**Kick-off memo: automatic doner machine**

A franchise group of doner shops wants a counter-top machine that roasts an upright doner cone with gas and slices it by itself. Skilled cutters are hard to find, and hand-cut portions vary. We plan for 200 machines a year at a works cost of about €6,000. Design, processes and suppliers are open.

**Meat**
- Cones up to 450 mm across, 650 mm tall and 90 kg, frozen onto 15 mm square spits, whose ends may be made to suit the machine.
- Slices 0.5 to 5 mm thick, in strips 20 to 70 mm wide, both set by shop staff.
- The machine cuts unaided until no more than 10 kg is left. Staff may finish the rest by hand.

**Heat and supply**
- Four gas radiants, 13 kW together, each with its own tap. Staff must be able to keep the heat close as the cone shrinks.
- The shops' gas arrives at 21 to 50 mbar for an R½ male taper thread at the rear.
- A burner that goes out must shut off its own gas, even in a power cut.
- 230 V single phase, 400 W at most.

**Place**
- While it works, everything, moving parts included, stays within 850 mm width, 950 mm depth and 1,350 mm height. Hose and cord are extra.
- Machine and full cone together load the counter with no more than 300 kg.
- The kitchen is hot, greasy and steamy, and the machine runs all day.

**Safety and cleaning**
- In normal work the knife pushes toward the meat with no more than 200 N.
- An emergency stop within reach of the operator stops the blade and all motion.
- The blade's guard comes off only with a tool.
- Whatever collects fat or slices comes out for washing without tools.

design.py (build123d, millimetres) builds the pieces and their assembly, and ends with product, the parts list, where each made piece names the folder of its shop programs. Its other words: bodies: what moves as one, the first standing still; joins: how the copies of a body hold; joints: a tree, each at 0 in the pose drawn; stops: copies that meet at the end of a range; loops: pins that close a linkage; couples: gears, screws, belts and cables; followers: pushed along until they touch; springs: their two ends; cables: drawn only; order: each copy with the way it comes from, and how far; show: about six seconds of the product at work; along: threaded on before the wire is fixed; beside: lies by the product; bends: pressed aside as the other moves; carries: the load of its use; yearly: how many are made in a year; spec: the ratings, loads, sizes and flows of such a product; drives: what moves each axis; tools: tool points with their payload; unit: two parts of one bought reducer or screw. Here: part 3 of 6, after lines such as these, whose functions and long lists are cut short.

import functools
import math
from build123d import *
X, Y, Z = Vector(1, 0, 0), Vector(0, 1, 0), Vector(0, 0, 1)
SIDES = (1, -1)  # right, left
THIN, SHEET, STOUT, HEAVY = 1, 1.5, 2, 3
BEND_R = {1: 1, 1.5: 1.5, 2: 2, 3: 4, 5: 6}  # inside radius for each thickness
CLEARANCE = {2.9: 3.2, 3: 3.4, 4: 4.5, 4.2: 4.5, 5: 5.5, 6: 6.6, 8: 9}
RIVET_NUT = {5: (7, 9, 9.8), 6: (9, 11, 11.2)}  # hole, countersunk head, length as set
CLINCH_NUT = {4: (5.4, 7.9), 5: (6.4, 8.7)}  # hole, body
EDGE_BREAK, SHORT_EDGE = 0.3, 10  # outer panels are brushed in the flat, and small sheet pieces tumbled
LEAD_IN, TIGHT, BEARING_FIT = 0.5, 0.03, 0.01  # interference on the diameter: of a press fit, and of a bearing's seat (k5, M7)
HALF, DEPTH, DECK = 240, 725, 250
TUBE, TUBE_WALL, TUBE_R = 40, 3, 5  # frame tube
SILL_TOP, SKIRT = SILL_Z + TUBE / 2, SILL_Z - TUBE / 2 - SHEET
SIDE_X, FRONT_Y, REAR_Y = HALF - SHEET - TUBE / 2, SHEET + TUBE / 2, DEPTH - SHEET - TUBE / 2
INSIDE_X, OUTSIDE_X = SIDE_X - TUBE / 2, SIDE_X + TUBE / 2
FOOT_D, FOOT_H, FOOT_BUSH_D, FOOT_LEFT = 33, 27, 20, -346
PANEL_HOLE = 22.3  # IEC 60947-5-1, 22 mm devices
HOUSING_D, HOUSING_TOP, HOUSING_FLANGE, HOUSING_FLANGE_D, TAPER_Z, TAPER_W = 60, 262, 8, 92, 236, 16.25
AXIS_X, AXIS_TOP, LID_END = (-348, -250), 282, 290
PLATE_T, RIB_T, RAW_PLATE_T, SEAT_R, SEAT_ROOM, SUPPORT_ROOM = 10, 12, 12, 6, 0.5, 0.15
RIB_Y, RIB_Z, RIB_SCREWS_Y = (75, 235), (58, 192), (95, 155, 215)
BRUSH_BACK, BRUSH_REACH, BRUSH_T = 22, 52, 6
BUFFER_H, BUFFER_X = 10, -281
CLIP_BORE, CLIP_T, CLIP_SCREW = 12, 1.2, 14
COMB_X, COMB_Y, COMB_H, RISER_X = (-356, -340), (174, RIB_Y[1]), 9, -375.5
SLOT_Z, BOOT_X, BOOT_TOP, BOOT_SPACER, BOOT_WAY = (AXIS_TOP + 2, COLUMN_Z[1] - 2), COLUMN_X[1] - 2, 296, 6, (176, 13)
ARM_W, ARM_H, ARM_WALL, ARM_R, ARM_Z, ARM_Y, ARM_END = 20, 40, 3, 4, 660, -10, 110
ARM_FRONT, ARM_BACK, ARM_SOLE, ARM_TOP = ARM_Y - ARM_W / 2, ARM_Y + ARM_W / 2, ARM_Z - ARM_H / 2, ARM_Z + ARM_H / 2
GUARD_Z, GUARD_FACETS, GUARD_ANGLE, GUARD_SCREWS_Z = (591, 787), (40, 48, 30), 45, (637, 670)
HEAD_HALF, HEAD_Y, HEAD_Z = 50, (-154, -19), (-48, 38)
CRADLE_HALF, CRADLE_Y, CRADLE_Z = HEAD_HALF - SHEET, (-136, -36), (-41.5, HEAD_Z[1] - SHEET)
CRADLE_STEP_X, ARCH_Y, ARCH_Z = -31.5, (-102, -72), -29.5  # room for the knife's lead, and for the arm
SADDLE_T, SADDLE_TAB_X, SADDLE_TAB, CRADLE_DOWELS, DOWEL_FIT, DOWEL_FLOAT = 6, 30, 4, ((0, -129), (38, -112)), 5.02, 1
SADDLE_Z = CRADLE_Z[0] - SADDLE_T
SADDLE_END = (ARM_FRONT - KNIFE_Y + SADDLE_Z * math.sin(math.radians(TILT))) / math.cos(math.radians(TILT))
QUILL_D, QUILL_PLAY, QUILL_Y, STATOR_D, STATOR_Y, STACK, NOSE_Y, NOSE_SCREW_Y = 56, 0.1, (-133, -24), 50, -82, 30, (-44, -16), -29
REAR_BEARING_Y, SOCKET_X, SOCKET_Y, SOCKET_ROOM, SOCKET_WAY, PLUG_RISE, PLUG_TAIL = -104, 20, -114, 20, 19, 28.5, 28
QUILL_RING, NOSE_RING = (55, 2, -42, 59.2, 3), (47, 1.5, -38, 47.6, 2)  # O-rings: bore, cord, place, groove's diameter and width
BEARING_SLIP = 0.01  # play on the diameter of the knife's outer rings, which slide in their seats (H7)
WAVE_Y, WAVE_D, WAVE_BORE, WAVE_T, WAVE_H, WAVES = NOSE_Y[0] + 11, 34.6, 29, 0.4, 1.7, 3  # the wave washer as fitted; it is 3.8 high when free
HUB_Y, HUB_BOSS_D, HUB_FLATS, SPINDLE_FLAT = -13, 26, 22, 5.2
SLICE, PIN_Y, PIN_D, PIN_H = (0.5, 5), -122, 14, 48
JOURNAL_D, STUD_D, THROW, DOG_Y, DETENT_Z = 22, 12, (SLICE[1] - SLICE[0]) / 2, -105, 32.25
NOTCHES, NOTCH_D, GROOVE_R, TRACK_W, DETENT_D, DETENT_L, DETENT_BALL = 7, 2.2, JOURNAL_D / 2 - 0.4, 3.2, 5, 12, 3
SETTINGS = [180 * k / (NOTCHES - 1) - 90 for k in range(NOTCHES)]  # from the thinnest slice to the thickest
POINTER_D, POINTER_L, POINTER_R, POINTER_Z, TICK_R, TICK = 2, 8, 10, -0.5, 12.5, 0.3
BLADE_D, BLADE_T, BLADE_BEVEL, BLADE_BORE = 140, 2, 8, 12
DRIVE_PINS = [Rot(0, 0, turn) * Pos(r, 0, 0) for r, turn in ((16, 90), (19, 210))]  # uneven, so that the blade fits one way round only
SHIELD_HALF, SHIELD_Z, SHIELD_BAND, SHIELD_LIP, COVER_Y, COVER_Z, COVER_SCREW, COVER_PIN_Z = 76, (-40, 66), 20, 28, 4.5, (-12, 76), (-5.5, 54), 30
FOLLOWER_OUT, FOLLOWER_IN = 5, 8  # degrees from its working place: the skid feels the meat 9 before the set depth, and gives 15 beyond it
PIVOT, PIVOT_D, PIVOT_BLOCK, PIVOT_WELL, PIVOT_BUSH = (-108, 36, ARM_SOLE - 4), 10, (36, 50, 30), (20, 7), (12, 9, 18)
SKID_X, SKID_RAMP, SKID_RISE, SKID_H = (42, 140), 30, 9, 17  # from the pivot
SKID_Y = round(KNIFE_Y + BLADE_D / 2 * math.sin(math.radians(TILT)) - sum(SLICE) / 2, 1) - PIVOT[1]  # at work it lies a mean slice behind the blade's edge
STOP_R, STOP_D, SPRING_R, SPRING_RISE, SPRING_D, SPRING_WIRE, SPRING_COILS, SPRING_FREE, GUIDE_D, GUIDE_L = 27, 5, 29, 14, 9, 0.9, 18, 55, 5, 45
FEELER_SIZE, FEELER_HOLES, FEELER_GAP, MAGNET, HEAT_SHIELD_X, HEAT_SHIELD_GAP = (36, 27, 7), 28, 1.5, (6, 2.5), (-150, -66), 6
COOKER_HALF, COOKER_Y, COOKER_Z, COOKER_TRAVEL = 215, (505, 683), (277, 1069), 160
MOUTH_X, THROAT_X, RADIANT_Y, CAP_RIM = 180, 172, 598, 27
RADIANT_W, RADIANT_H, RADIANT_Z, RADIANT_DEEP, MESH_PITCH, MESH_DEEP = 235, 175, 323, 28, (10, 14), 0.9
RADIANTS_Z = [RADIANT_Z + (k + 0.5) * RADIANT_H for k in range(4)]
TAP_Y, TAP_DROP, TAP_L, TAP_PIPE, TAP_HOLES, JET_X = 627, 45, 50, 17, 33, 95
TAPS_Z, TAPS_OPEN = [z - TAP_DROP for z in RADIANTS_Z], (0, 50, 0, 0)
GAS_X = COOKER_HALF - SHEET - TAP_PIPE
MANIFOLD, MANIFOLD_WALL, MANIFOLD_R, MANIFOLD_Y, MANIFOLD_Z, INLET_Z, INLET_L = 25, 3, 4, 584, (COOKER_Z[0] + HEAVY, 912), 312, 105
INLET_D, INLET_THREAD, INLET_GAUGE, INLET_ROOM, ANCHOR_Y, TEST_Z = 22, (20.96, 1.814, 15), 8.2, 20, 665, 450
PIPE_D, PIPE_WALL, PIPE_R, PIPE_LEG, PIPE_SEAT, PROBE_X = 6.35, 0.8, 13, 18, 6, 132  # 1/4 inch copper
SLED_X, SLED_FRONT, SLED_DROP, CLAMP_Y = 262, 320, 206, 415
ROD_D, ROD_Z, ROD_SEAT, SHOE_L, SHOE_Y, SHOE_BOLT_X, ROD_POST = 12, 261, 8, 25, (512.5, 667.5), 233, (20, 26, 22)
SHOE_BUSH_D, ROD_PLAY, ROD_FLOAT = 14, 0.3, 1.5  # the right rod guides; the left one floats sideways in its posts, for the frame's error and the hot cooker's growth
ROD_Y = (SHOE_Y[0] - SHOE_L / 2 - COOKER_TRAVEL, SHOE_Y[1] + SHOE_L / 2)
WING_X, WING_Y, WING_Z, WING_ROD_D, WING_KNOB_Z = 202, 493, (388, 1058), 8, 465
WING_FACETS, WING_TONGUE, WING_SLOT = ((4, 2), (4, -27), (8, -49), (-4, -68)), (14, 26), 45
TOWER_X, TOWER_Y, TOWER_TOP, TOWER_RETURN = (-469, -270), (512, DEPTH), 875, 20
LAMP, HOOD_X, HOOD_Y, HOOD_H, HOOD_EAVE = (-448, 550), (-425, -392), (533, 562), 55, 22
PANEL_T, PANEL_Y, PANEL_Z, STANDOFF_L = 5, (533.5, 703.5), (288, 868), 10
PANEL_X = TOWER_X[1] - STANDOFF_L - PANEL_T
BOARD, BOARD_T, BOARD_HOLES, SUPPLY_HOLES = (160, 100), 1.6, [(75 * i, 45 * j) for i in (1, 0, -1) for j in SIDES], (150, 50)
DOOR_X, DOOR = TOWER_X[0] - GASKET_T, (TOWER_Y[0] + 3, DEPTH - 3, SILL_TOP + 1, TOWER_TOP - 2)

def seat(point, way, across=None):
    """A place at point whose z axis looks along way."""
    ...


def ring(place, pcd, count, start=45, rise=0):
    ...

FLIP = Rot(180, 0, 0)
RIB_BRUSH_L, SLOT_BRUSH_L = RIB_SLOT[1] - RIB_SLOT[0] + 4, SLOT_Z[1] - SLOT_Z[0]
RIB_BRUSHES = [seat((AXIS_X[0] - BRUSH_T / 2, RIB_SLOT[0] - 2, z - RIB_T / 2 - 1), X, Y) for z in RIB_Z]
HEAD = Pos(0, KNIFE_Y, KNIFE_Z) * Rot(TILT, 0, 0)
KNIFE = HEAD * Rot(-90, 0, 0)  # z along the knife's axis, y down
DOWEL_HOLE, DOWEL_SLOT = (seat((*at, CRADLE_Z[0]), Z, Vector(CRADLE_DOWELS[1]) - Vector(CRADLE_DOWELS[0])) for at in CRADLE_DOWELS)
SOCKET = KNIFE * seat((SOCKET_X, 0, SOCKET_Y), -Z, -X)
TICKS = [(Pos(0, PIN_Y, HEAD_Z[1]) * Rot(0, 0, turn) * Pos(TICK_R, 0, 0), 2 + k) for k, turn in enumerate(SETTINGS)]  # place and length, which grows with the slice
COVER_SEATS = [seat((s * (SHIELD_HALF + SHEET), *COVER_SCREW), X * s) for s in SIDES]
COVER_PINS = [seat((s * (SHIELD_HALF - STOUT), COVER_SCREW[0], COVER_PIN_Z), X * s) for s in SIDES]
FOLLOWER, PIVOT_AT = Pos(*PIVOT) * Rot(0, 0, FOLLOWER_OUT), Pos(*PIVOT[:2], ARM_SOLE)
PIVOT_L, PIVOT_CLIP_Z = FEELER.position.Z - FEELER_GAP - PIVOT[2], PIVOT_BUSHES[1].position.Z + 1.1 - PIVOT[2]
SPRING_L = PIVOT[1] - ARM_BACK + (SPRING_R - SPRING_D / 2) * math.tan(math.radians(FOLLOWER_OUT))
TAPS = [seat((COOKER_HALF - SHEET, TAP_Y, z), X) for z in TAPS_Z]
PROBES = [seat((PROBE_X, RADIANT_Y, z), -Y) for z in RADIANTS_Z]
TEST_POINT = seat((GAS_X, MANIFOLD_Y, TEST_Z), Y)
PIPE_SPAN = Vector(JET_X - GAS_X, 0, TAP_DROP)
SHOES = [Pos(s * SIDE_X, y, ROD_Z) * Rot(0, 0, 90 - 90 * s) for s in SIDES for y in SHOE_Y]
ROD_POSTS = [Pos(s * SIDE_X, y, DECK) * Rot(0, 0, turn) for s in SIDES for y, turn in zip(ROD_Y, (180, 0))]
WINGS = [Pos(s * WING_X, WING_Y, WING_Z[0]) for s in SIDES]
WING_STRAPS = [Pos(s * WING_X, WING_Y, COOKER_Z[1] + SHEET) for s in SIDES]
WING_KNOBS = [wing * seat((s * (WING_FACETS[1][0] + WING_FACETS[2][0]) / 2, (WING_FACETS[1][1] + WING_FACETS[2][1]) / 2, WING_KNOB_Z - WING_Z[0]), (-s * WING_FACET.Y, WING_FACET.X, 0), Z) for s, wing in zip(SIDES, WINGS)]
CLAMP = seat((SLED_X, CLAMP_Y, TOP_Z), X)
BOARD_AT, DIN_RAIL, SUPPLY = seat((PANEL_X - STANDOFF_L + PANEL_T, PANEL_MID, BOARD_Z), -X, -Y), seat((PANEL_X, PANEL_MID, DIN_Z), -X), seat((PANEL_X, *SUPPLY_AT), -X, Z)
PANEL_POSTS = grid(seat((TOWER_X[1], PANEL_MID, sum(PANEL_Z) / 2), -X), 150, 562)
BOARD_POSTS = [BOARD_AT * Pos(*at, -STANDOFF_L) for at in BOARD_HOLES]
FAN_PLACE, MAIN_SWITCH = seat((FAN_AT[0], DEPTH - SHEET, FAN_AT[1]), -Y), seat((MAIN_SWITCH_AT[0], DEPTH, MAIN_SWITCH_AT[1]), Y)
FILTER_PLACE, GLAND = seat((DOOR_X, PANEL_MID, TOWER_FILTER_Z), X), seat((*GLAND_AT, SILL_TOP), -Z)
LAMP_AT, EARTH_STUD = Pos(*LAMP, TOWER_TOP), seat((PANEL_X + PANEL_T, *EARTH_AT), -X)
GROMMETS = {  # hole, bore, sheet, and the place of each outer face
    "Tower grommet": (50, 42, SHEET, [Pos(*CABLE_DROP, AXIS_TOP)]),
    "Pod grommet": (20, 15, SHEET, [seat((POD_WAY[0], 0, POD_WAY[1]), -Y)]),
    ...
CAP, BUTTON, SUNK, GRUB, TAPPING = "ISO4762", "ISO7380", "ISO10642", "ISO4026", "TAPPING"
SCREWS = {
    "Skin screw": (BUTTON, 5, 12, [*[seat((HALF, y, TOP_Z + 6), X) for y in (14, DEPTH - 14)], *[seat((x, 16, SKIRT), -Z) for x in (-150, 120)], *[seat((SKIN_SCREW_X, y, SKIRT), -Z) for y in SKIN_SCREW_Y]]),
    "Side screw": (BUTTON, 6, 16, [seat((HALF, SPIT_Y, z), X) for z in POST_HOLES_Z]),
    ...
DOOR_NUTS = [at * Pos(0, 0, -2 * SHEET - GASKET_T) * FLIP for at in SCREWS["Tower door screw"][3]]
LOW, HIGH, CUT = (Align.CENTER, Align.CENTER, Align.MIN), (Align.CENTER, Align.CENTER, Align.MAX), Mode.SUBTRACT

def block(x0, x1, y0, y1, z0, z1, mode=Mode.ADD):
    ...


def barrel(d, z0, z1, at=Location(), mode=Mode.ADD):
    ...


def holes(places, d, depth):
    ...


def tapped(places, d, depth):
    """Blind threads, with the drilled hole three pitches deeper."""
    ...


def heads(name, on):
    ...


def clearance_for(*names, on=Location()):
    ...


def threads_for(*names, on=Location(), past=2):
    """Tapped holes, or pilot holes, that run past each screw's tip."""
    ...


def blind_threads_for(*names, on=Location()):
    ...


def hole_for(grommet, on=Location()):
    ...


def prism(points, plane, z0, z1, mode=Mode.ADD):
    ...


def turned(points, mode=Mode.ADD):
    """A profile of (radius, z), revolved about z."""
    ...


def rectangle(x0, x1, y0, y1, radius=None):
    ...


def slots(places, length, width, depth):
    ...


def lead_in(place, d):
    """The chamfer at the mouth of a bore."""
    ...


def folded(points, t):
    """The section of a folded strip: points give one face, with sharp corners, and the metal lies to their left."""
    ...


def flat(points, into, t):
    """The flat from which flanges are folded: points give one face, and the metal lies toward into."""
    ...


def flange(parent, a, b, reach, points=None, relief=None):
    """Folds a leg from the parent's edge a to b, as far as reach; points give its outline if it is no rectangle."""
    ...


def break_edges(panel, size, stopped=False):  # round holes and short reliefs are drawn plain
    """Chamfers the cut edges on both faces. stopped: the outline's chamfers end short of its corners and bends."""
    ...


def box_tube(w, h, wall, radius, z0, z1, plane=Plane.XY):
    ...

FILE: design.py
def make_guard():
    (z0, z1), (first, second, third), angle = GUARD_Z, GUARD_FACETS, math.radians(GUARD_ANGLE)
    x0, y, way = ARM_END + 3, ARM_Y - ARM_W / 2 - STOUT, Vector(math.cos(angle), math.sin(angle), 0)
    a = Vector(x0 + first, y, 0)
    b = a + way * second
    low, high = z0 + 10, z1 - 10
    with BuildPart() as guard:
        root = flat([(x0, y, low + 24, 6), (x0 + 24, y, low, 6), (a.X, y, low), (a.X, y, high), (x0 + 24, y, high, 6), (x0, y, high - 24, 6)], Y, STOUT)
        edge = [a + Z * low, a + way * 4 + Z * low, a + way * 14 + Z * z0, b + Z * z0, b + Z * z1, a + way * 14 + Z * z1, a + way * 4 + Z * high, a + Z * high]
        facet = flange(root, a + Z * low, a + Z * high, way, edge)
        flange(facet, b + Z * z0, b + Z * z1, Y, [(b.X, b.Y, z0), (b.X, b.Y + third, z0, 10), (b.X, b.Y + third, z1, 10), (b.X, b.Y, z1)])
        clearance_for("Guard screw")
    return guard.part


def make_head_saddle(milled=True):  # the head's floor, welded to the arm; the knife unit stands on it and lifts off as one
    x, rear, tip = CRADLE_HALF - 0.3, HEAD_Y[0] + SHEET + 0.3, SADDLE_END + ARM_WALL
    with BuildPart() as saddle:
        prism([(-x, rear, 2), (x, rear, 2), (x, SADDLE_END), (-x, SADDLE_END)], Plane.XY, SADDLE_Z, CRADLE_Z[0])
        for s in SIDES:
            block(s * SADDLE_TAB_X - SADDLE_TAB / 2, s * SADDLE_TAB_X + SADDLE_TAB / 2, SADDLE_END, tip, SADDLE_Z, CRADLE_Z[0])
        if milled:  # one dowel places the cradle; the other only clocks it, in a slot that points at the first
            holes([DOWEL_HOLE], DOWEL_FIT, SADDLE_T)
            slots([DOWEL_SLOT], DOWEL_FIT + 2 * DOWEL_FLOAT, DOWEL_FIT, SADDLE_T)
        clearance_for("Cradle screw", on=HEAD)
    return saddle.part


def make_cradle():  # one bore guides the quill; the block shuts the housing toward the blade and takes the motor's heat
    (rear, front), (low, top), (_, _, ring_y, groove_d, groove_w), axis = CRADLE_Y, CRADLE_Z, QUILL_RING, seat((0, 0, 0), Y)
    with BuildPart() as cradle:
        prism(rectangle(-CRADLE_HALF, CRADLE_HALF, low, top, 2), Plane.XZ, -front, -rear)
        block(-CRADLE_HALF, CRADLE_STEP_X, rear, ARCH_Y[1], low, top, CUT)
        block(-CRADLE_HALF, CRADLE_HALF, *ARCH_Y, low, ARCH_Z, CUT)
        barrel(QUILL_D, rear, front, axis, CUT)
        barrel(groove_d, ring_y - groove_w / 2, ring_y + groove_w / 2, axis, CUT)
        lead_in(seat((0, front, 0), Y), QUILL_D)
        holes([Pos(0, PIN_Y, top)], JOURNAL_D, top)
        holes([Pos(0, DOG_Y, top)], 4 - TIGHT, top)
        holes([seat((CRADLE_STEP_X, PIN_Y, DETENT_Z), -X)], DETENT_D, -CRADLE_STEP_X)
        holes([Pos(*at, low) * FLIP for at in CRADLE_DOWELS], 5 - TIGHT, 9)
        blind_threads_for("Cradle screw", "Head screw", on=HEAD)
    return cradle.part


def make_quill():  # z along the knife's axis
    (rear, front), r, bore, seat_r, c = QUILL_Y, (QUILL_D - QUILL_PLAY) / 2, STATOR_D / 2 + 0.02, (28 + BEARING_SLIP) / 2, LEAD_IN
    with BuildPart() as quill:
        turned([(0, rear), (r - 1, rear), (r, rear + 1), (r, front), (bore + c, front), (bore, front - c), (bore, STATOR_Y), (bore - 1.3, STATOR_Y), (bore - 1.3, REAR_BEARING_Y + 8),
                (seat_r + c, REAR_BEARING_Y + 8), (seat_r, REAR_BEARING_Y + 8 - c), (seat_r, REAR_BEARING_Y), (11, REAR_BEARING_Y), (11, REAR_BEARING_Y - 3), (0, REAR_BEARING_Y - 3)])
        block(-r, r, -r, 6 - r, PIN_Y - STUD_D / 2, PIN_Y + STUD_D / 2, CUT)  # the eccentric runs in this
        slots([seat((0, -r, DOG_Y), -Y, Z)], 4 + 2 * THROW + 0.5, 4.1, 4.5)  # keeps it from turning
        slots([seat((SOCKET_X + SOCKET_ROOM / 2, 0, rear), -Z)], 2 * SOCKET_ROOM, SOCKET_ROOM, SOCKET_Y - rear)
        holes([KNIFE.inverse() * SOCKET], 10, 8)  # M10 x 1 for the sealed socket
        holes([KNIFE.inverse() * SOCKET], 9, SOCKET_WAY)  # the winding's leads pass the bearing here
        holes(heads("Nose screw", KNIFE), CLEARANCE[3], 6)
    return quill.part


def make_nose():  # seats of a 6202, its wave washer and a lip seal 15 x 30
    (rear, front), spigot, seat_r, seal, c = NOSE_Y, STATOR_D / 2, (35 + BEARING_SLIP) / 2, (30 - TIGHT) / 2, LEAD_IN
    shoulder = WAVE_Y + WAVE_H
    _, _, ring_y, groove_d, groove_w = NOSE_RING
    with BuildPart() as nose:
        turned([(seat_r + c, rear), (spigot - c, rear), (spigot, rear + c), (spigot, QUILL_Y[1]), (QUILL_D / 2, QUILL_Y[1]), (QUILL_D / 2, front), (seal + c, front), (seal, front - c), (seal, shoulder), (seat_r, shoulder), (seat_r, rear + c)])
        turned(rectangle(groove_d / 2, spigot, ring_y - groove_w / 2, ring_y + groove_w / 2), CUT)
        blind_threads_for("Nose screw", "Shield screw", on=KNIFE)
    return nose.part


def make_spindle():
    rear, rotor, c, tip, seat_r = REAR_BEARING_Y, STATOR_Y - 2, LEAD_IN, -0.3, BLADE_BORE / 2 - 0.02
    small, large = (12 + BEARING_FIT) / 2, (15 + BEARING_FIT) / 2
    with BuildPart() as spindle:
        turned([(0, rear), (small - c, rear), (small, rear + c), (small, rear + 8), (8, rear + 8), (8, rotor), (12.98 - c, rotor), (12.98, rotor + c), (12.98, rotor + STACK + 4), (14.5, rotor + STACK + 4), (14.5, NOSE_Y[0] - 3),
                (10, NOSE_Y[0] - 3), (10, NOSE_Y[0]), (large, NOSE_Y[0]), (large, HUB_Y - c), (large - c, HUB_Y), (seat_r, HUB_Y), (seat_r, tip - c), (seat_r - c, tip), (0, tip)])
        tapped([Pos(0, 0, tip)], 6, 10)
        block(SPINDLE_FLAT, seat_r, -seat_r, seat_r, HUB_Y + 1, HUB_Y + 6, CUT)  # for the hub's set screw
    return spindle.part


def make_blade_hub():  # a flat spanner of 22, slid in behind the blade, holds it while the blade's screw is turned
    bore, boss, face = BLADE_BORE / 2, HUB_BOSS_D / 2, -BLADE_T
    with BuildPart() as hub:
        turned([(bore + LEAD_IN, HUB_Y), (boss, HUB_Y), (boss, face - 4), (23, face - 4), (23, face), (bore, face), (bore, HUB_Y + LEAD_IN)])
        for s in SIDES:
            block(-boss, boss, s * HUB_FLATS / 2, s * boss, HUB_Y, face - 4, CUT)
        holes([at * Pos(0, 0, face) for at in DRIVE_PINS], 4 - TIGHT, 4)
        holes([seat((boss, 0, HUB_Y + 3.5), X)], 4, boss)
    return hub.part


def make_blade():  # flat toward the meat, bevelled behind to a keen edge
    r = BLADE_D / 2
    with BuildPart() as blade:
        turned([(BLADE_BORE / 2, -BLADE_T), (r - BLADE_BEVEL, -BLADE_T), (r, 0), (BLADE_BORE / 2, 0)])
        holes(DRIVE_PINS, 4.3, BLADE_T)
    return blade.part


def make_blade_screw():  # M6, with holes for a pin spanner; the knife turns so that the meat tightens it
    with BuildPart() as screw_part:
        turned([(0, -8), (2.3, -8), (3, -7.3), (3, -2), (2.3, -2), (2.3, 0), (10, 0), (10, 2.7), (9, 3.7), (0, 3.7)])
        holes([Pos(s * 6.5, 0, 3.7) for s in SIDES], 2.5, 3.7)
    return screw_part.part


def make_knife_shield():
    y, (z0, z1), half = NOSE_Y[1], SHIELD_Z, SHIELD_HALF
    band = Vector(0, -math.sin(math.radians(45)), math.cos(math.radians(45))) * SHIELD_BAND
    a, b, x = Vector(-half, y, z1) + band, Vector(half, y, z1) + band, half
    with BuildPart() as shield:
        back = flat([(-x + 30, y, z0, 10), (x - 30, y, z0, 10), (x, y, 20), (x, y, z1), (-x, y, z1), (-x, y, 20)], Y, STOUT)
        slope = flange(back, (4 - x, y, z1), (x - 4, y, z1), band, [(4 - x, y, z1), (x - 4, y, z1), b - X * 4, a + X * 4])
        flange(slope, a + X * 4, b - X * 4, Z, [a + X * 4, b - X * 4, (x - 4, b.Y, b.Z + SHIELD_LIP, 14), (4 - x, a.Y, a.Z + SHIELD_LIP, 14)])
        for s in SIDES:
            flange(back, (s * x, y, COVER_PIN_Z - 6), (s * x, y, z1 - 4), Y * (COVER_Y - 2 * SHEET - y), relief=12)
        holes([seat((0, y, 0), -Y)], 28, STOUT)
        holes(COVER_SEATS, CLINCH_NUT[5][0], SHEET + STOUT)
        holes([at * FLIP for at in COVER_PINS], 4, STOUT)
        clearance_for("Shield screw", on=HEAD)
    return shield.part


def make_knife_cover():
    y, (z0, z1), x, bend = COVER_Y, COVER_Z, SHIELD_HALF + SHEET, 2 * SHEET
    with BuildPart() as cover:
        face = flat([(-x, y, z0, 12), (-30, y, z0, 5), (-10, y, -z0, 10), (10, y, -z0, 10), (30, y, z0, 5), (x, y, z0, 12), (x, y, z1), (-x, y, z1)], -Y, SHEET)
        flange(face, (bend - x, y, z1), (x - bend, y, z1), -Y * 21)
        for s in SIDES:
            flange(face, (s * x, y, 20), (s * x, y, z1 - bend), -Y * 19)
        holes(COVER_SEATS, CLEARANCE[5], SHEET)
        slots([seat((s * x, COVER_SCREW[0], COVER_PIN_Z - 10), X * s, Z) for s in SIDES], 24.2, 4.2, SHEET)  # these drop over the pins
    return cover.part


def in_head(y, z):
    """The head's y and z of a point of the product."""
    point = (HEAD.inverse() * Pos(0, y, z)).position
    return point.Y, point.Z


def head_shell():  # its rear corners are welded; the beads are left out
    (rear, front), (low, top), x, bend = HEAD_Y, HEAD_Z, HEAD_HALF, 2 * SHEET
    y0, y1, arm_top = ARM_Y - ARM_W / 2 - 7, ARM_Y + ARM_W / 2 + 4, ARM_Z + ARM_H / 2 + 4
    notch = (in_head(y0, ARM_Z)[0], in_head(y1, arm_top)[0], in_head(y0, arm_top)[1])
    with BuildPart() as housing:
        roof = flat([(px, py, top) for px, py in rectangle(-x, x, rear, front)], -Z, SHEET)
        for s in SIDES:
            side = [(rear, top), (front, top), (front, low), (notch[1], low), (notch[1], notch[2]), (notch[0] + 6, notch[2]), (notch[0] + 3, low), (rear, low)]
            flange(roof, (s * x, rear + bend, top), (s * x, front, top), -Z, [(s * x, y, z) for y, z in side])
        flange(roof, (bend - x, rear, top), (x - bend, rear, top), -Z, [(px, rear, pz) for px, pz in rectangle(SHEET + 0.2 - x, x - SHEET - 0.2, low, top)])
        holes([Pos(0, PIN_Y, top)], PIN_D + 0.5, SHEET)
        with BuildSketch(Plane(origin=(0, PIN_Y, top))):  # the pointer's half turn ends at these edges
            Circle(POINTER_R + 0.6)
            split(bisect_by=Plane.YZ.offset(-POINTER_D / 2))
        extrude(amount=-SHEET, mode=CUT)
        clearance_for("Head screw", on=HEAD)
    return housing.part


def make_head_housing():
    with BuildPart() as housing:
        add(head_shell())
        for at, length in TICKS:  # the slice's scale
            prism(rectangle(0, length, -TICK / 2, TICK / 2), Plane(at), -TICK, 0, CUT)
    return housing.part


def make_thickness_pin():  # half a turn moves the quill from the thinnest slice to the thickest; the housing keeps it in
    r, low, groove = JOURNAL_D / 2 - 0.02, QUILL_D / 2 + 0.1 - HEAD_Z[1], DETENT_Z - HEAD_Z[1]
    with BuildPart() as pin:
        turned([(0, low), (r, low), (r, groove - TRACK_W / 2), (GROOVE_R, groove - TRACK_W / 2), (GROOVE_R, groove + TRACK_W / 2), (r, groove + TRACK_W / 2),
                (r, -SHEET - 0.1), (PIN_D / 2, -SHEET - 0.1), (PIN_D / 2, PIN_H - 1.5), (PIN_D / 2 - 1.5, PIN_H), (0, PIN_H)])
        barrel(STUD_D - 0.06, low - 5, low, Pos(THROW, 0, 0))
        holes([Rot(0, 0, turn) * seat((-GROOVE_R, 0, groove), -X) for turn in SETTINGS], NOTCH_D, 1)  # the detent's notches
        holes([seat((POINTER_R, 0, POINTER_Z), X)], POINTER_D - TIGHT / 2, POINTER_L + 2)
    return pin.part


def make_follower():  # it swings about an upright pivot, so the stroke's drag can't turn it, and meets the meat with a ramp
    (x0, x1), root = SKID_X, SKID_Y - SKID_RISE * math.tan(math.radians(SKID_RAMP))
    heel, tail, (a, b) = root - 10, -STOP_R - 7, (SPRING_R - 8, SPRING_R + 8)
    plan = [(-12, 12, 8), (-12, tail, 5), (30, tail, 5), (x0 + 18, -8, 5), (x0 + 18, heel, 5), (x1, heel, 3), (x1, root), (x0, root), (x0, STOUT), (a - 5, STOUT), (a - 5, 12, 3)]
    with BuildPart() as follower:
        lever = flat([(p[0], p[1], 0, *p[2:]) for p in plan], Z, STOUT)
        ramp = flange(lever, (x0, root, 0), (x1, root, 0), Vector(0, SKID_Y - root, SKID_RISE))
        flange(ramp, (x0, SKID_Y, SKID_RISE), (x1, SKID_Y, SKID_RISE), Z, [(x0, SKID_Y, SKID_RISE), (x1, SKID_Y, SKID_RISE), (x1, SKID_Y, SKID_H, 3), (x0, SKID_Y, SKID_H, 3)])
        flange(lever, (a, STOUT, 0), (b, STOUT, 0), Z * (SPRING_RISE + 7), relief=5)  # the spring's seat
        slots([seat((SPRING_R, STOUT, SPRING_RISE + 5), Y, Z)], GUIDE_D + 11.6, GUIDE_D + 1.6, STOUT)
        holes([Pos(0, 0, STOUT)], 8.1, STOUT)
        with BuildSketch():
            with BuildLine(mode=Mode.PRIVATE) as track:
                CenterArc((0, 0), STOP_R, 270 - FOLLOWER_OUT, FOLLOWER_OUT + FOLLOWER_IN)
            SlotArc(track.edge(), STOP_D + 0.2)
        extrude(amount=STOUT, mode=CUT)
    return follower.part


def make_follower_shaft():  # the sensor's magnet lies in its end
    r, collar, groove, c = PIVOT_D / 2 - 0.02, ARM_SOLE - 1.1 - PIVOT[2], PIVOT_CLIP_Z, LEAD_IN
    with BuildPart() as shaft:
        turned([(0, 0), (4, 0), (4, STOUT), (8, STOUT), (8, collar), (r, collar), (r, groove), (4.8, groove), (4.8, groove + 1.1), (r, groove + 1.1), (r, PIVOT_L - c), (r - c, PIVOT_L), (0, PIVOT_L)])  # DIN 471 groove
        holes([Pos(0, 0, PIVOT_L)], MAGNET[0] + 0.1, MAGNET[1])
    return shaft.part


def make_pivot_block():  # the sensor shuts its well from above
    (w, length, h), (well, deep), back = PIVOT_BLOCK, PIVOT_WELL, ARM_BACK - PIVOT[1]
    with BuildPart() as pivot_block:
        block(-w / 2, w / 2, back, back + length, 0, h)
        holes([Pos(0, 0, h)], well, deep)
        holes([Pos(0, 0, h)], PIVOT_BUSH[0], h)  # H7, for wrapped bushes to ISO 3547
        lead_in(FLIP, PIVOT_BUSH[0])
        holes([Pos(0, -STOP_R, 0) * FLIP], STOP_D - TIGHT, 10)
        blind_threads_for("Sensor screw", "Heat shield screw", on=PIVOT_AT)
    return pivot_block.part


def make_heat_shield():  # keeps the radiants' heat and the slices off the follower's pivot, spring, sensor and lead
    (x0, x1), face, bend, seam, low = HEAT_SHIELD_X, ARM_BACK + PIVOT_BLOCK[1] + HEAT_SHIELD_GAP + SHEET, 2 * SHEET, SHEET + 0.2, ARM_SOLE + 1
    with BuildPart() as shield:
        roof = flat([(x, y, ARM_TOP) for x, y in rectangle(x0, x1, ARM_BACK + 0.5, face)], -Z, SHEET)
        for x in (x0, x1):
            flange(roof, (x, ARM_BACK + 0.5, ARM_TOP), (x, face - bend, ARM_TOP), -Z, [(x, y, z) for y, z in rectangle(ARM_BACK + 0.5, face, low, ARM_TOP)])
        flange(roof, (x0 + bend, face, ARM_TOP), (x1 - bend, face, ARM_TOP), -Z, [(x, face, z) for x, z in rectangle(x0 + seam, x1 - seam, low, ARM_TOP)])
        clearance_for("Heat shield screw")
    return shield.part


def make_follower_spring():  # captive on its guide; it lays the skid on the meat with 3 N
    with BuildPart() as spring:
        turned(rectangle(SPRING_D / 2 - SPRING_WIRE, SPRING_D / 2, 0, SPRING_L))
    return spring.part

# ---- Cooker
def make_sled(edge_break=EDGE_BREAK):
    z, (y0, y1), inner, bend = COOKER_Z[0], COOKER_Y, THROAT_X - 2, BEND_R[HEAVY] + HEAVY
    plan = [(SIDE_X - 15, SLED_FRONT), (SLED_X, SLED_FRONT), (SLED_X, y1), (-245, y1, 4), (-245, y0 - 7, 4), (-inner, y0 - 7, 4), (-inner, RADIANT_Y - 6, 4), (inner, RADIANT_Y - 6, 4), (inner, y0 - 7, 4), (SIDE_X - 15, y0 - 7, 4)]
    with BuildPart() as sled:
        bed = flat([(p[0], p[1], z, *p[2:]) for p in plan], -Z, HEAVY)
        side = flange(bed, (SLED_X, SLED_FRONT + bend, z), (SLED_X, y1, z), -Z, [(SLED_X, y, pz) for y, pz in rectangle(SLED_FRONT, y1, SLED_DROP, z)])
        flange(side, (SLED_X, SLED_FRONT, SLED_DROP), (SLED_X, SLED_FRONT, z - bend - 2), -X * 20, relief=2)
        slots([CLAMP * Pos(COOKER_TRAVEL / 2, 0, 0)], COOKER_TRAVEL + 10, 7, HEAVY)
        clearance_for("Shoe bolt", "Manifold screw")
        break_edges(sled, edge_break, stopped=True)
    return sled.part


def make_shoe():  # about its rod
    with BuildPart() as shoe:
        block(-10.5, SHOE_BOLT_X - SIDE_X + 9, -SHOE_L / 2, SHOE_L / 2, DECK + 1 - ROD_Z, COOKER_Z[0] - HEAVY - ROD_Z)
        holes([seat((0, SHOE_L / 2, 0), Y)], SHOE_BUSH_D, SHOE_L)  # H7, for a wrapped bush to ISO 3547
        lead_in(seat((0, SHOE_L / 2, 0), Y), SHOE_BUSH_D)
        clearance_for("Shoe bolt", on=SHOES[0])
    return shoe.part


def make_cooker_rod():
    with BuildPart() as rod:
        Cylinder(ROD_D / 2, ROD_Y[1] - ROD_Y[0] + 2 * (ROD_SEAT - ROD_PLAY), align=LOW)
        chamfer(rod.edges().filter_by(GeomType.CIRCLE), LEAD_IN)
    return rod.part


def make_rod_post():
    w, length, h = ROD_POST
    with BuildPart() as post:
        block(-w / 2, w / 2, 0, length, 0, h)
        holes([seat((0, 0, ROD_Z - DECK), -Y)], ROD_D + 0.1, ROD_SEAT)
        clearance_for("Rod post screw", on=ROD_POSTS[1])
    return post.part


def make_slotted_post():
    with BuildPart() as post:
        add(make_rod_post())
        slots([seat((0, 0, ROD_Z - DECK), -Y)], ROD_D + 2 * ROD_FLOAT, ROD_D + 0.1, ROD_SEAT)
    return post.part


def make_clamp_boss():
    with BuildPart() as boss:
        barrel(24, OUTSIDE_X + HEAVY - SLED_X, 0)
        tapped([Location()], 6, 11)
    return boss.part


REFLECTOR = [(RADIANT_W / 2, RADIANT_Y + RADIANT_DEEP), (RADIANT_W / 2, RADIANT_Y), (THROAT_X, RADIANT_Y), (MOUTH_X, COOKER_Y[0] + SHEET), (COOKER_HALF - 3, COOKER_Y[0] + SHEET)]


def reflector():
    with BuildPart() as part:
        prism(folded(REFLECTOR, SHEET), Plane.XY, *COOKER_Z)
        clearance_for("Radiant screw")
        threads_for("Wing bracket screw")
    return part.part


def make_left_reflector():
    with BuildPart() as part:
        mirror(reflector(), Plane.YZ)
    return part.part


def make_right_reflector():
    with BuildPart() as part:
        add(reflector())
        holes(PROBES, 6.2, SHEET)  # thermocouples
    return part.part


def make_cooker_hood():
    front, rear = Vector(0, COOKER_Y[0] + 5, COOKER_Z[1] + SHEET - CAP_RIM), Vector(0, RADIANT_Y - 3, RADIANT_Z + 4 * RADIANT_H + 2)
    half = [THROAT_X + (MOUTH_X - THROAT_X) * (RADIANT_Y - p.Y) / (RADIANT_Y - REFLECTOR[3][1]) - 0.05 for p in (front, rear)]
    with BuildPart() as hood:
        flat([front - X * half[0], front + X * half[0], rear + X * half[1], rear - X * half[1]], X.cross(rear - front).normalized(), SHEET)
    return hood.part


def make_apron():
    with BuildPart() as apron:
        prism(rectangle(-RADIANT_W / 2, RADIANT_W / 2, 0, RADIANT_Z - COOKER_Z[0]), Plane.XZ, -SHEET, 0)
    return apron.part


def cooker_side():
    x, (y0, y1), z0, z1, bend = COOKER_HALF, (COOKER_Y[0], COOKER_Y[1] - SHEET), COOKER_Z[0] + SHEET, COOKER_Z[1] - 2, 2 * SHEET
    with BuildPart() as part:
        side = flat([(x, y, z) for y, z in rectangle(y0, y1, z0, z1)], -X, SHEET)
        flange(side, (x, y0, z0 + SHEET), (x, y0, z1), -X, [(px, y0, pz) for px, pz in rectangle(MOUTH_X + 1, x, z0 + SHEET, z1)])
        flange(side, (x, y1, INLET_Z + 22), (x, y1, z1), -X * 22, relief=INLET_Z)
        flange(side, (x, y0 + bend, z0), (x, y1 - bend, z0), X, [(px, py, z0) for px, py in rectangle(x, SHOE_BOLT_X + 10, y0 - 3, y1 - bend)])
        clearance_for("Shoe bolt", "Wing bracket screw")
        threads_for("Cooker back screw", "Cooker cap screw")
    return part.part


def make_cooker_left_side(edge_break=EDGE_BREAK):
    with BuildPart() as side:
        mirror(cooker_side(), Plane.YZ)
        break_edges(side, edge_break, stopped=True)
    return side.part


def make_cooker_right_side(edge_break=EDGE_BREAK):
    with BuildPart() as side:
        add(cooker_side())
        holes([at * Pos(0, 0, SHEET) for at in TAPS], 22, SHEET)  # under the bezels; wide enough to draw a tap off its stub
        clearance_for("Tap screw")
        break_edges(side, edge_break, stopped=True)
    return side.part


def make_cooker_back(edge_break=EDGE_BREAK):
    with BuildPart() as back:
        prism(rectangle(2 - COOKER_HALF, COOKER_HALF - 2, COOKER_Z[0], COOKER_Z[1] - 2), Plane.XZ, -COOKER_Y[1], SHEET - COOKER_Y[1])
        slots([seat((x, COOKER_Y[1], z), Y, Z) for z in RADIANTS_Z for x in range(-90, 91, 30)], 90, 8, SHEET)  # primary air
        block(GAS_X - INLET_ROOM, COOKER_HALF, COOKER_Y[1] - SHEET, COOKER_Y[1], INLET_Z - INLET_ROOM, INLET_Z + INLET_ROOM, CUT)  # for the hose's fitting
        clearance_for("Cooker back screw", "Cooker cap screw")
        break_edges(back, edge_break)
    return back.part


def make_cooker_cap(edge_break=EDGE_BREAK):  # its corners are fusion welded, but drawn as folded
    x, y0, y1, z, bend, seam = COOKER_HALF + SHEET, COOKER_Y[0] - SHEET, COOKER_Y[1] + SHEET, COOKER_Z[1] + SHEET, 2 * SHEET, SHEET + 0.2
    with BuildPart() as cap:
        top = flat([(px, py, z) for px, py in rectangle(-x, x, y0, y1)], -Z, SHEET)
        for s in SIDES:
            flange(top, (s * x, y0 + bend, z), (s * x, y1 - bend, z), -Z, [(s * x, py, pz) for py, pz in rectangle(y0 + seam, y1 - seam, z - CAP_RIM, z)])
        for y in (y0, y1):
            flange(top, (bend - x, y, z), (x - bend, y, z), -Z, [(px, y, pz) for px, pz in rectangle(-x, x, z - CAP_RIM, z)])
        slots([seat((px, RADIANT_Y + 25, z), Z, Y) for px in range(-140, 141, 20)], 70, 8, SHEET)  # flue
        clearance_for("Cooker cap screw")
        break_edges(cap, edge_break, stopped=True)
    return cap.part


MANIFOLD_AT = Pos(GAS_X, MANIFOLD_Y - MANIFOLD / 2, MANIFOLD_Z[0])


def make_manifold():
    with BuildPart() as manifold:
        box_tube(MANIFOLD, MANIFOLD, MANIFOLD_WALL, MANIFOLD_R, 0, MANIFOLD_Z[1] - MANIFOLD_Z[0])
        holes([seat((0, MANIFOLD / 2, z - MANIFOLD_Z[0]), Y) for z in TAPS_Z], 8, 5)
        holes([seat((0, MANIFOLD / 2, INLET_Z - MANIFOLD_Z[0]), Y)], 14, 5)
        holes([MANIFOLD_AT.inverse() * TEST_POINT], 10, 5)  # M10 x 1
    return manifold.part


def make_tap_boss():  # a 1/4 inch stub for the tap's compression nut, which seals at any angle
    r, end = PIPE_D / 2, TAP_Y - TAP_L / 2 + PIPE_SEAT - MANIFOLD_Y
    with BuildPart() as boss:
        turned([(2, -2), (3.95, -2), (3.95, 0), (6, 0), (6, 3), (r, 3), (r, end - 0.3), (r - 0.3, end), (2, end)])
    return boss.part


def make_manifold_foot():  # shuts the manifold's lower end and holds the inlet, so that wrench and hose load the sled and not the taps
    (x0, x1), z, y0 = (GAS_X - MANIFOLD / 2 - 3, GAS_X + MANIFOLD / 2 + 3), COOKER_Z[0], MANIFOLD_Y - MANIFOLD - 4
    with BuildPart() as foot:
        prism(folded([(y0, z), (ANCHOR_Y, z), (ANCHOR_Y, INLET_Z + 17)], HEAVY), Plane.YZ, x0, x1)
        holes([seat((GAS_X, ANCHOR_Y, INLET_Z), Y)], INLET_D + 0.3, HEAVY)
        threads_for("Manifold screw")
    return foot.part


def make_manifold_cap():
    with BuildPart() as cap:
        prism(rectangle(-MANIFOLD / 2, MANIFOLD / 2, -MANIFOLD / 2, MANIFOLD / 2, MANIFOLD_R), Plane.XY, 0, HEAVY)
    return cap.part


def make_gas_inlet():  # ISO 7 R 1/2, taper 1 in 16; the manifold's foot takes the fitter's torque
    (gauge_d, _, length), r = INLET_THREAD, INLET_D / 2
    small, large = (round(gauge_d / 2 + (back - INLET_GAUGE) / 32, 2) for back in (1.2, length + 3))
    with BuildPart() as inlet:
        turned([(7, 0), (r, 0), (r, INLET_L - length - 6), (large, INLET_L - length - 3), (small, INLET_L - 1.2), (small - 1.2, INLET_L), (7, INLET_L)])
    return inlet.part


def make_feed_pipe():
    span, back = PIPE_SPAN.length, PIPE_LEG + PIPE_R
    with BuildPart() as pipe:
        with BuildLine():
            FilletPolyline((0, 0, 0), (0, 0, back), (span, 0, back), (span, 0, 0), radius=PIPE_R)
        with BuildSketch():
            Circle(PIPE_D / 2)
            Circle(PIPE_D / 2 - PIPE_WALL, mode=CUT)
        sweep()
    return pipe.part


def make_right_wing(edge_break=EDGE_BREAK):  # about its pivot; the tongue runs in the bracket's slot
    h, points = WING_Z[1] - WING_Z[0], [Vector(*p) for p in WING_FACETS]
    (x, y0), (_, y1), (t0, t1) = WING_FACETS[0], WING_FACETS[1], WING_TONGUE
    with BuildPart() as wing:
        root = flat([(x, y0, 0), (x, -t0, 0), (x, -t0, -4), (x, -t1, -4), (x, -t1, 0), (x, y1, 0), (x, y1, h), (x, y0, h)], X, SHEET)
        middle = flange(root, points[1], points[1] + Z * h, points[2] - points[1], relief=0)
        flange(middle, points[2], points[2] + Z * h, points[3] - points[2], [points[2], (*WING_FACETS[3], 0, 18), (*WING_FACETS[3], h, 18), points[2] + Z * h], relief=0)
        holes([WINGS[0].inverse() * WING_KNOBS[0] * Pos(0, 0, SHEET)], CLEARANCE[6], SHEET)
        break_edges(wing, edge_break)
    return wing.part


def make_left_wing(edge_break=EDGE_BREAK):
    with BuildPart() as wing:
        mirror(make_right_wing(edge_break), Plane.YZ)
    return wing.part


def make_wing_rod():
    with BuildPart() as rod:
        barrel(WING_ROD_D, -8, COOKER_Z[1] + SHEET + 2 * STOUT - WING_Z[0])
    return rod.part


def make_wing_bracket():
    y, half, (t0, t1) = COOKER_Y[0] - WING_Y, 11, WING_TONGUE
    with BuildPart() as bracket:
        shelf = flat([(half, y, -STOUT), (half, 4, -STOUT), (26, -18, -STOUT, 4), (19, -33, -STOUT, 8), (-19, -33, -STOUT, 8), (-26, -18, -STOUT, 4), (-half, 4, -STOUT), (-half, y, -STOUT)], Z, STOUT)
        flange(shelf, (-half, y, -STOUT), (half, y, -STOUT), Z * 29)
        holes([Location()], WING_ROD_D + 0.3, STOUT)
        with BuildSketch(Plane.XY.offset(-STOUT)):
            Circle(t1 + 1.5)
            Circle(t0 - 1, mode=CUT)
            Polygon((0, 0), *[(s * 50 * math.sin(math.radians(WING_SLOT)), -50 * math.cos(math.radians(WING_SLOT))) for s in SIDES[::-1]], align=None, mode=Mode.INTERSECT)
        extrude(amount=STOUT, mode=CUT)
        clearance_for("Wing bracket screw", on=WINGS[0])
    return bracket.part


def make_wing_strap():
    with BuildPart() as strap:
        prism(rectangle(-11, 11, -11, 52, 6), Plane.XY, 0, STOUT)
        hole_for("Wing grommet", WING_STRAPS[0])
    return strap.part


# ---- Tower
def make_tower_shell(edge_break=EDGE_BREAK):
    (x0, x1), (y0, y1) = TOWER_X, TOWER_Y
    with BuildPart() as shell:
        prism(folded([(x0, y0 + TOWER_RETURN), (x0, y0), (x1, y0), (x1, y1), (x1 - TOWER_RETURN, y1)], SHEET), Plane.XY, SILL_TOP, TOWER_TOP - SHEET)
        block(AXIS_X[0] - 0.5, x1, y0, y1, SILL_TOP, AXIS_TOP, CUT)
        holes([at * FLIP for at in PANEL_POSTS], 7.1, SHEET)
        holes(DOOR_NUTS, CLINCH_NUT[4][0], SHEET)
        break_edges(shell, edge_break)
    return shell.part


def make_tower_back(edge_break=EDGE_BREAK):  # butt welded to the shell, which the brake can't close
    (x0, x1), y1 = TOWER_X, TOWER_Y[1]
    with BuildPart() as back:
        prism(folded([(x1 - TOWER_RETURN, y1), (x0, y1), (x0, y1 - TOWER_RETURN)], SHEET), Plane.XY, SILL_TOP, TOWER_TOP - SHEET)
        block(AXIS_X[0] - 0.5, x1, *TOWER_Y, SILL_TOP, AXIS_TOP, CUT)
        for rise, length in ((0, 70), (10, 68), (20, 58), (30, 38)):  # fan grille
            slots([FAN_PLACE * Pos(0, s * rise, 0) for s in (SIDES if rise else (1,))], length, 6, SHEET)
        holes([MAIN_SWITCH], PANEL_HOLE, SHEET)
        clearance_for("Fan screw")
        holes(DOOR_NUTS, CLINCH_NUT[4][0], SHEET)
        break_edges(back, edge_break)
    return back.part


def make_tower_floor():
    with BuildPart() as floor:
        prism(rectangle(TOWER_X[0] + SHEET, AXIS_X[0] - 0.5, TOWER_Y[0] + SHEET, DEPTH - SHEET, 2), Plane.XY, SILL_TOP, SILL_TOP + HEAVY)
        holes([GLAND], 15.4, HEAVY)  # PG9
        clearance_for("Tower screw")
    return floor.part


def make_tower_cap():  # it reaches over the door, so that nothing runs in behind it
    with BuildPart() as cap:
        prism(rectangle(DOOR_X - 2 * SHEET, TOWER_X[1], *TOWER_Y, 2 * SHEET), Plane.XY, TOWER_TOP - SHEET, TOWER_TOP)
        holes([LAMP_AT], PANEL_HOLE, SHEET)
    return cap.part


def make_lamp_hood():
    (x0, x1), (y0, y1), bend = HOOD_X, HOOD_Y, 2 * SHEET
    with BuildPart() as hood:
        roof = flat([(x0 - HOOD_EAVE, y0 + bend, HOOD_H, 4), (x0, y0 + bend, HOOD_H), (x0, y0, HOOD_H), (x1, y0, HOOD_H), (x1, y1, HOOD_H), (x0 - HOOD_EAVE, y1, HOOD_H, 4)], -Z, SHEET)
        flange(roof, (x0, y0, HOOD_H), (x1 - bend, y0, HOOD_H), -Z, [(x, y0, z) for x, z in rectangle(x0, x1, 0, HOOD_H)])
        flange(roof, (x1, y0 + bend, HOOD_H), (x1, y1, HOOD_H), -Z, [(x1, y, z) for y, z in rectangle(y0 + SHEET + 0.2, y1, 0, HOOD_H)])
    return hood.part


def make_tower_door(edge_break=EDGE_BREAK):
    with BuildPart() as door:
        prism(rectangle(*DOOR, 3), Plane.YZ, DOOR_X - SHEET, DOOR_X)
        slots([FILTER_PLACE * Pos(0, rise, 0) for rise in range(-48, 49, 12)], 105, 5, SHEET)
        clearance_for("Tower door screw", "Filter screw")
        break_edges(door, edge_break)
    return door.part


def make_electric_panel():
    with BuildPart() as panel:
        prism(rectangle(*PANEL_Y, *PANEL_Z, 3), Plane.YZ, PANEL_X, PANEL_X + PANEL_T)
        holes([at * FLIP for at in BOARD_POSTS], 4.2, PANEL_T)
        holes([EARTH_STUD * FLIP], 5, PANEL_T)
        clearance_for("Panel screw", "Supply screw")
        threads_for("Drive screw", "DIN rail screw")
    return panel.part


def make_control_board():
    with BuildPart() as board:
        Box(*BOARD, BOARD_T, align=LOW)
        holes(heads("Board screw", BOARD_AT), 3.2, BOARD_T)
    return board.part


# ---- Bought fasteners
HEAD_SIZES = {CAP: {3: (5.5, 3), 4: (7, 4), 5: (8.5, 5), 6: (10, 6), 8: (13, 8)}, BUTTON: {3: (5.7, 1.65), 4: (7.6, 2.2), 5: (9.5, 2.75), 6: (10.5, 3.3)}, TAPPING: {2.9: (5.5, 2.41), 4.2: (8, 3.49)}}


def hexagon(flats, z0, z1, mode=Mode.ADD):
    prism([tuple(Vector(flats / math.sqrt(3), 0).rotate(Axis.Z, 60 * k))[:2] for k in range(6)], Plane.XY, z0, z1, mode)


def sleeve(bore, d, z0, z1):
    with BuildPart() as part:
        turned(rectangle(bore / 2, d / 2, z0, z1))
    return part.part


@functools.cache
def make_screw(kind, d, length):
    r, (across, top) = d / 2, HEAD_SIZES.get(kind, {}).get(d, (d, 0))
    tip = [(0, -length), (0.4, -length), (r, 0.8 * d - length)] if kind == TAPPING else [(0, -length), (0.8 * r, -length), (r, 0.1 * d - length)]
    rim = across / 2
    head = {CAP: [(r, 0), (rim, 0), (rim, 0.9 * top), (0.9 * rim, top)], BUTTON: [(r, 0), (rim, 0), (rim, 0.15 * top), (0.8 * rim, 0.65 * top), (0.42 * rim, top)],
            TAPPING: [(r, 0), (rim, 0), (rim, 0.58 * top), (0.65 * rim, top)], SUNK: [(r, -0.62 * d), (1.12 * d, 0)], GRUB: [(r, 0)]}[kind]
    with BuildPart() as screw_part:
        turned([*tip, *head, (0, top)])
        hexagon({CAP: 0.8, GRUB: 0.5}.get(kind, 0.62) * d, top - 0.35 * d, top, CUT)
    return screw_part.part


def screw(name):
    return make_screw(*SCREWS[name][:3])


def make_nut(d, flats, height):
    with BuildPart() as nut:
        hexagon(flats, 0, height)
        barrel(d, 0, height, mode=CUT)
    return nut.part


def make_lock_nut(d, flats, height, top):
    with BuildPart() as nut:
        hexagon(flats, 0, height)
        barrel(0.94 * flats, height, top)
        barrel(d, 0, top, mode=CUT)
    return nut.part


def make_rivet_nut(d):  # as set, with its neck folded behind the tube's wall
    hole, head, length = RIVET_NUT[d]
    r, fold, start = hole / 2, 1.35 * hole / 2, d + 0.5 - length
    with BuildPart() as nut:
        turned([(d / 2, -length), (r, -length), (r, start), (fold, start), (fold, -TUBE_WALL), (r, -TUBE_WALL), (r, r - head / 2), (head / 2, 0), (d / 2 + 0.3, 0), (d / 2 + 0.3, start), (d / 2, start)])
    return nut.part


def make_weld_stud():
    with BuildPart() as stud_part:
        turned([(0, 0), (3.25, 0), (3.25, 1), (2.5, 1), (2.5, 11.5), (2, 12), (0, 12)])
    return stud_part.part


def make_dome_nut():
    with BuildPart() as nut:
        turned([(0, 0), (4.75, 0), (4.75, 12, 4.7), (0, 12)])
        hexagon(10, 0, 4.8)
        barrel(6, 0, 7.2, mode=CUT)
    return nut.part


def make_pin(d, length):
    r, c = d / 2, d / 10
    with BuildPart() as pin:
        turned([(0, 0), (r - c, 0), (r, c), (r, length - c), (r - c, length), (0, length)])
    return pin.part


def make_ball(d):
    with BuildPart() as ball:
        Sphere(d / 2)
    return ball.part


def make_clinch_nut(d):
    shank, body = (size / 2 for size in CLINCH_NUT[d])
    with BuildPart() as nut:
        turned([(d / 2, -0.9), (shank, -0.9), (shank, 0), (body, 0), (body, 2), (d / 2, 2)])
    return nut.part


def make_key():
    with BuildPart() as key:
        with BuildSketch():
            SlotOverall(40, 6)
        extrude(amount=6)
    return key.part


def make_cover_screw():
    with BuildPart() as screw_part:
        turned([(0, -8), (2, -8), (2.5, -7.5), (2.5, 0), (8, 0), (8, 2.7), (3, 3.9), (0, 4)])
        block(-8, 8, -0.6, 0.6, 2.2, 4, CUT)
    return screw_part.part


def make_thumb_screw(d, length, across, height):
    with BuildPart() as screw_part:
        turned([(0, -length), (0.4 * d, -length), (d / 2, 0.1 * d - length), (d / 2, 0), (d, 0), (d, height - 4), (across / 2, height - 4), (across / 2, height, 1), (0, height)])
    return screw_part.part


def make_knob(stud):
    with BuildPart() as knob:
        turned([(0, -stud), (2.4, -stud), (3, 0.6 - stud), (3, 0), (6, 0), (6, 10), (14, 12, 2), (14, 21, 3), (0, 21)])
        holes(ring(Location(), 34, 6, rise=21), 10, 12)
    return knob.part


def make_foot():
    with BuildPart() as foot:
        turned([(0, -FOOT_H), (FOOT_D / 2 - 3, -FOOT_H, 1.5), (FOOT_D / 2, -4, 1), (10, -4), (10, 0), (6, 0), (6, 25), (0, 25)])
    return foot.part


def make_buffer():
    with BuildPart() as buffer:
        turned([(0, -6), (2, -6), (2, 0), (7.5, 0), (7.5, BUFFER_H, 1), (0, BUFFER_H)])
    return buffer.part


def make_flanged_bush():  # it is sold oversize, and takes its size from its seat
    (seat_d, length, rim), r = PIVOT_BUSH, PIVOT_D / 2
    outside = seat_d + TIGHT
    with BuildPart() as bush:
        turned([(r, 1 - length), (outside / 2, 1 - length), (outside / 2, 0), (rim / 2, 0), (rim / 2, 1), (r, 1)])
    return bush.part


def make_o_ring(bore_d, cord):
    with BuildPart() as o_ring:
        Torus((bore_d + cord) / 2, cord / 2)
    return o_ring.part


def make_ball_plunger():
    with BuildPart() as plunger:
        barrel(DETENT_D, -DETENT_L, 0)
        barrel(DETENT_BALL + 0.05, -4, 0, mode=CUT)
        block(-DETENT_D / 2, DETENT_D / 2, -0.4, 0.4, -DETENT_L, 0.8 - DETENT_L, CUT)
    return plunger.part


# ---- Bought grommets, clips and brushes
def make_grommet(name):  # pushed in from one side, cone first
    hole, bore_d, t, _ = GROMMETS[name]
    r, neck, rim = bore_d / 2, hole / 2, hole / 2 + (2 if hole < 40 else 4)
    with BuildPart() as grommet:
        turned([(r, 2, 0.4), (r, -t - 3, 0.4), (neck - 0.5, -t - 3), (neck + 1.2, -t - 0.5), (neck + 1.2, -t), (neck, -t), (neck, 0), (rim, 0), (rim, 2, 0.8)])
    return grommet.part


def make_edge_strip():
    with BuildPart() as strip:
        prism([(0.8, -1.5, 0.7), (0.8, 4), (0, 4), (0, 0), (-SHEET, 0), (-SHEET, 4), (-SHEET - 0.8, 4), (-SHEET - 0.8, -1.5, 0.7)], Plane.XZ, BOOT_WAY[0] - RIB_Y[1], 0)
    return strip.part


def make_clip():
    axis = seat((0, 0, CLIP_T + CLIP_BORE / 2), Y)
    with BuildPart() as clip:
        barrel(CLIP_BORE + 2 * CLIP_T, -5, 5, axis)
        block(-1, CLIP_SCREW + 5, -5, 5, 0, 2 * CLIP_T)
        barrel(CLIP_BORE, -5, 5, axis, CUT)
        holes([Pos(CLIP_SCREW, 0, 2 * CLIP_T)], 4.4, 2 * CLIP_T)
    return clip.part


def make_brush_back(length, screw_name, on):
    """x along the strip, y from the bristles' tips to the back."""
    with BuildPart() as back:
        block(0, length, BRUSH_REACH - BRUSH_BACK, BRUSH_REACH, -BRUSH_T / 2, BRUSH_T / 2)
        threads_for(screw_name, on=on)
    return back.part


def make_bristles(length, parted, depth):
    with BuildPart() as bristles:
        block(0, length, 0.05, BRUSH_REACH - BRUSH_BACK, -0.75, 0.75)
        block(*parted, 0, depth, -0.75, 0.75, CUT)
    return bristles.part


def make_rib_bristles():
    return make_bristles(RIB_BRUSH_L, [y - RIB_BRUSHES[1].position.Y - s for y, s in zip(RIB_Y, SIDES)], RIB_T + COMB_H + 1.5)


def make_slot_bristles():
    return make_bristles(SLOT_BRUSH_L, [ARM_Z - SLOT_Z[0] - s * (ARM_H / 2 + 1) for s in SIDES], ARM_W / 2 + 0.5)


# ---- Bought bearings, guides and drive parts
BEARINGS = {6000: (10, 15.1, 26, 8), 6001: (12, 17.1, 28, 8), 6005: (25, 32, 47, 12), 6202: (15, 21.4, 35, 11)}  # bore, shoulder, outside, width


def make_inner_ring(number):
    bore, shoulder, _, width = BEARINGS[number]
    return sleeve(bore, shoulder, 0, width)


def make_outer_ring(number):
    _, shoulder, outside, width = BEARINGS[number]
    r0, r1, race = shoulder / 2 + 0.1, outside / 2, outside / 2 - 2.5
    with BuildPart() as outer:
        turned([(r0, 0.3), (race, 0.3), (race, 0), (r1, 0), (r1, width), (race, width), (race, width - 0.3), (r0, width - 0.3)])
    return outer.part


def make_taper_cup():
    with BuildPart() as cup:
        turned([(20.5, 0), (26, 0), (26, 13), (23.7, 13)])
    return cup.part


def make_taper_cone():
    with BuildPart() as cone:
        turned([(12.5, 1.25), (20.75, 1.25), (23.9, 14), (19, 14), (19, TAPER_W), (12.5, TAPER_W)])
    return cone.part


def make_wave_washer():  # it presses the 6202, and through the spindle the 6001, back against the quill's shoulder
    rise = (WAVE_H - WAVE_T) / 2
    with BuildPart() as washer:
        with BuildLine(mode=Mode.PRIVATE) as rims:
            for d in (WAVE_BORE, WAVE_D):
                Spline([Vector(d / 2, 0, rise + rise * math.cos(math.radians(WAVES * turn))).rotate(Axis.Z, turn) for turn in range(0, 360, 10)], periodic=True)
        extrude(Face.make_surface_from_curves(*rims.edges()), amount=WAVE_T, dir=Z)
    return washer.part
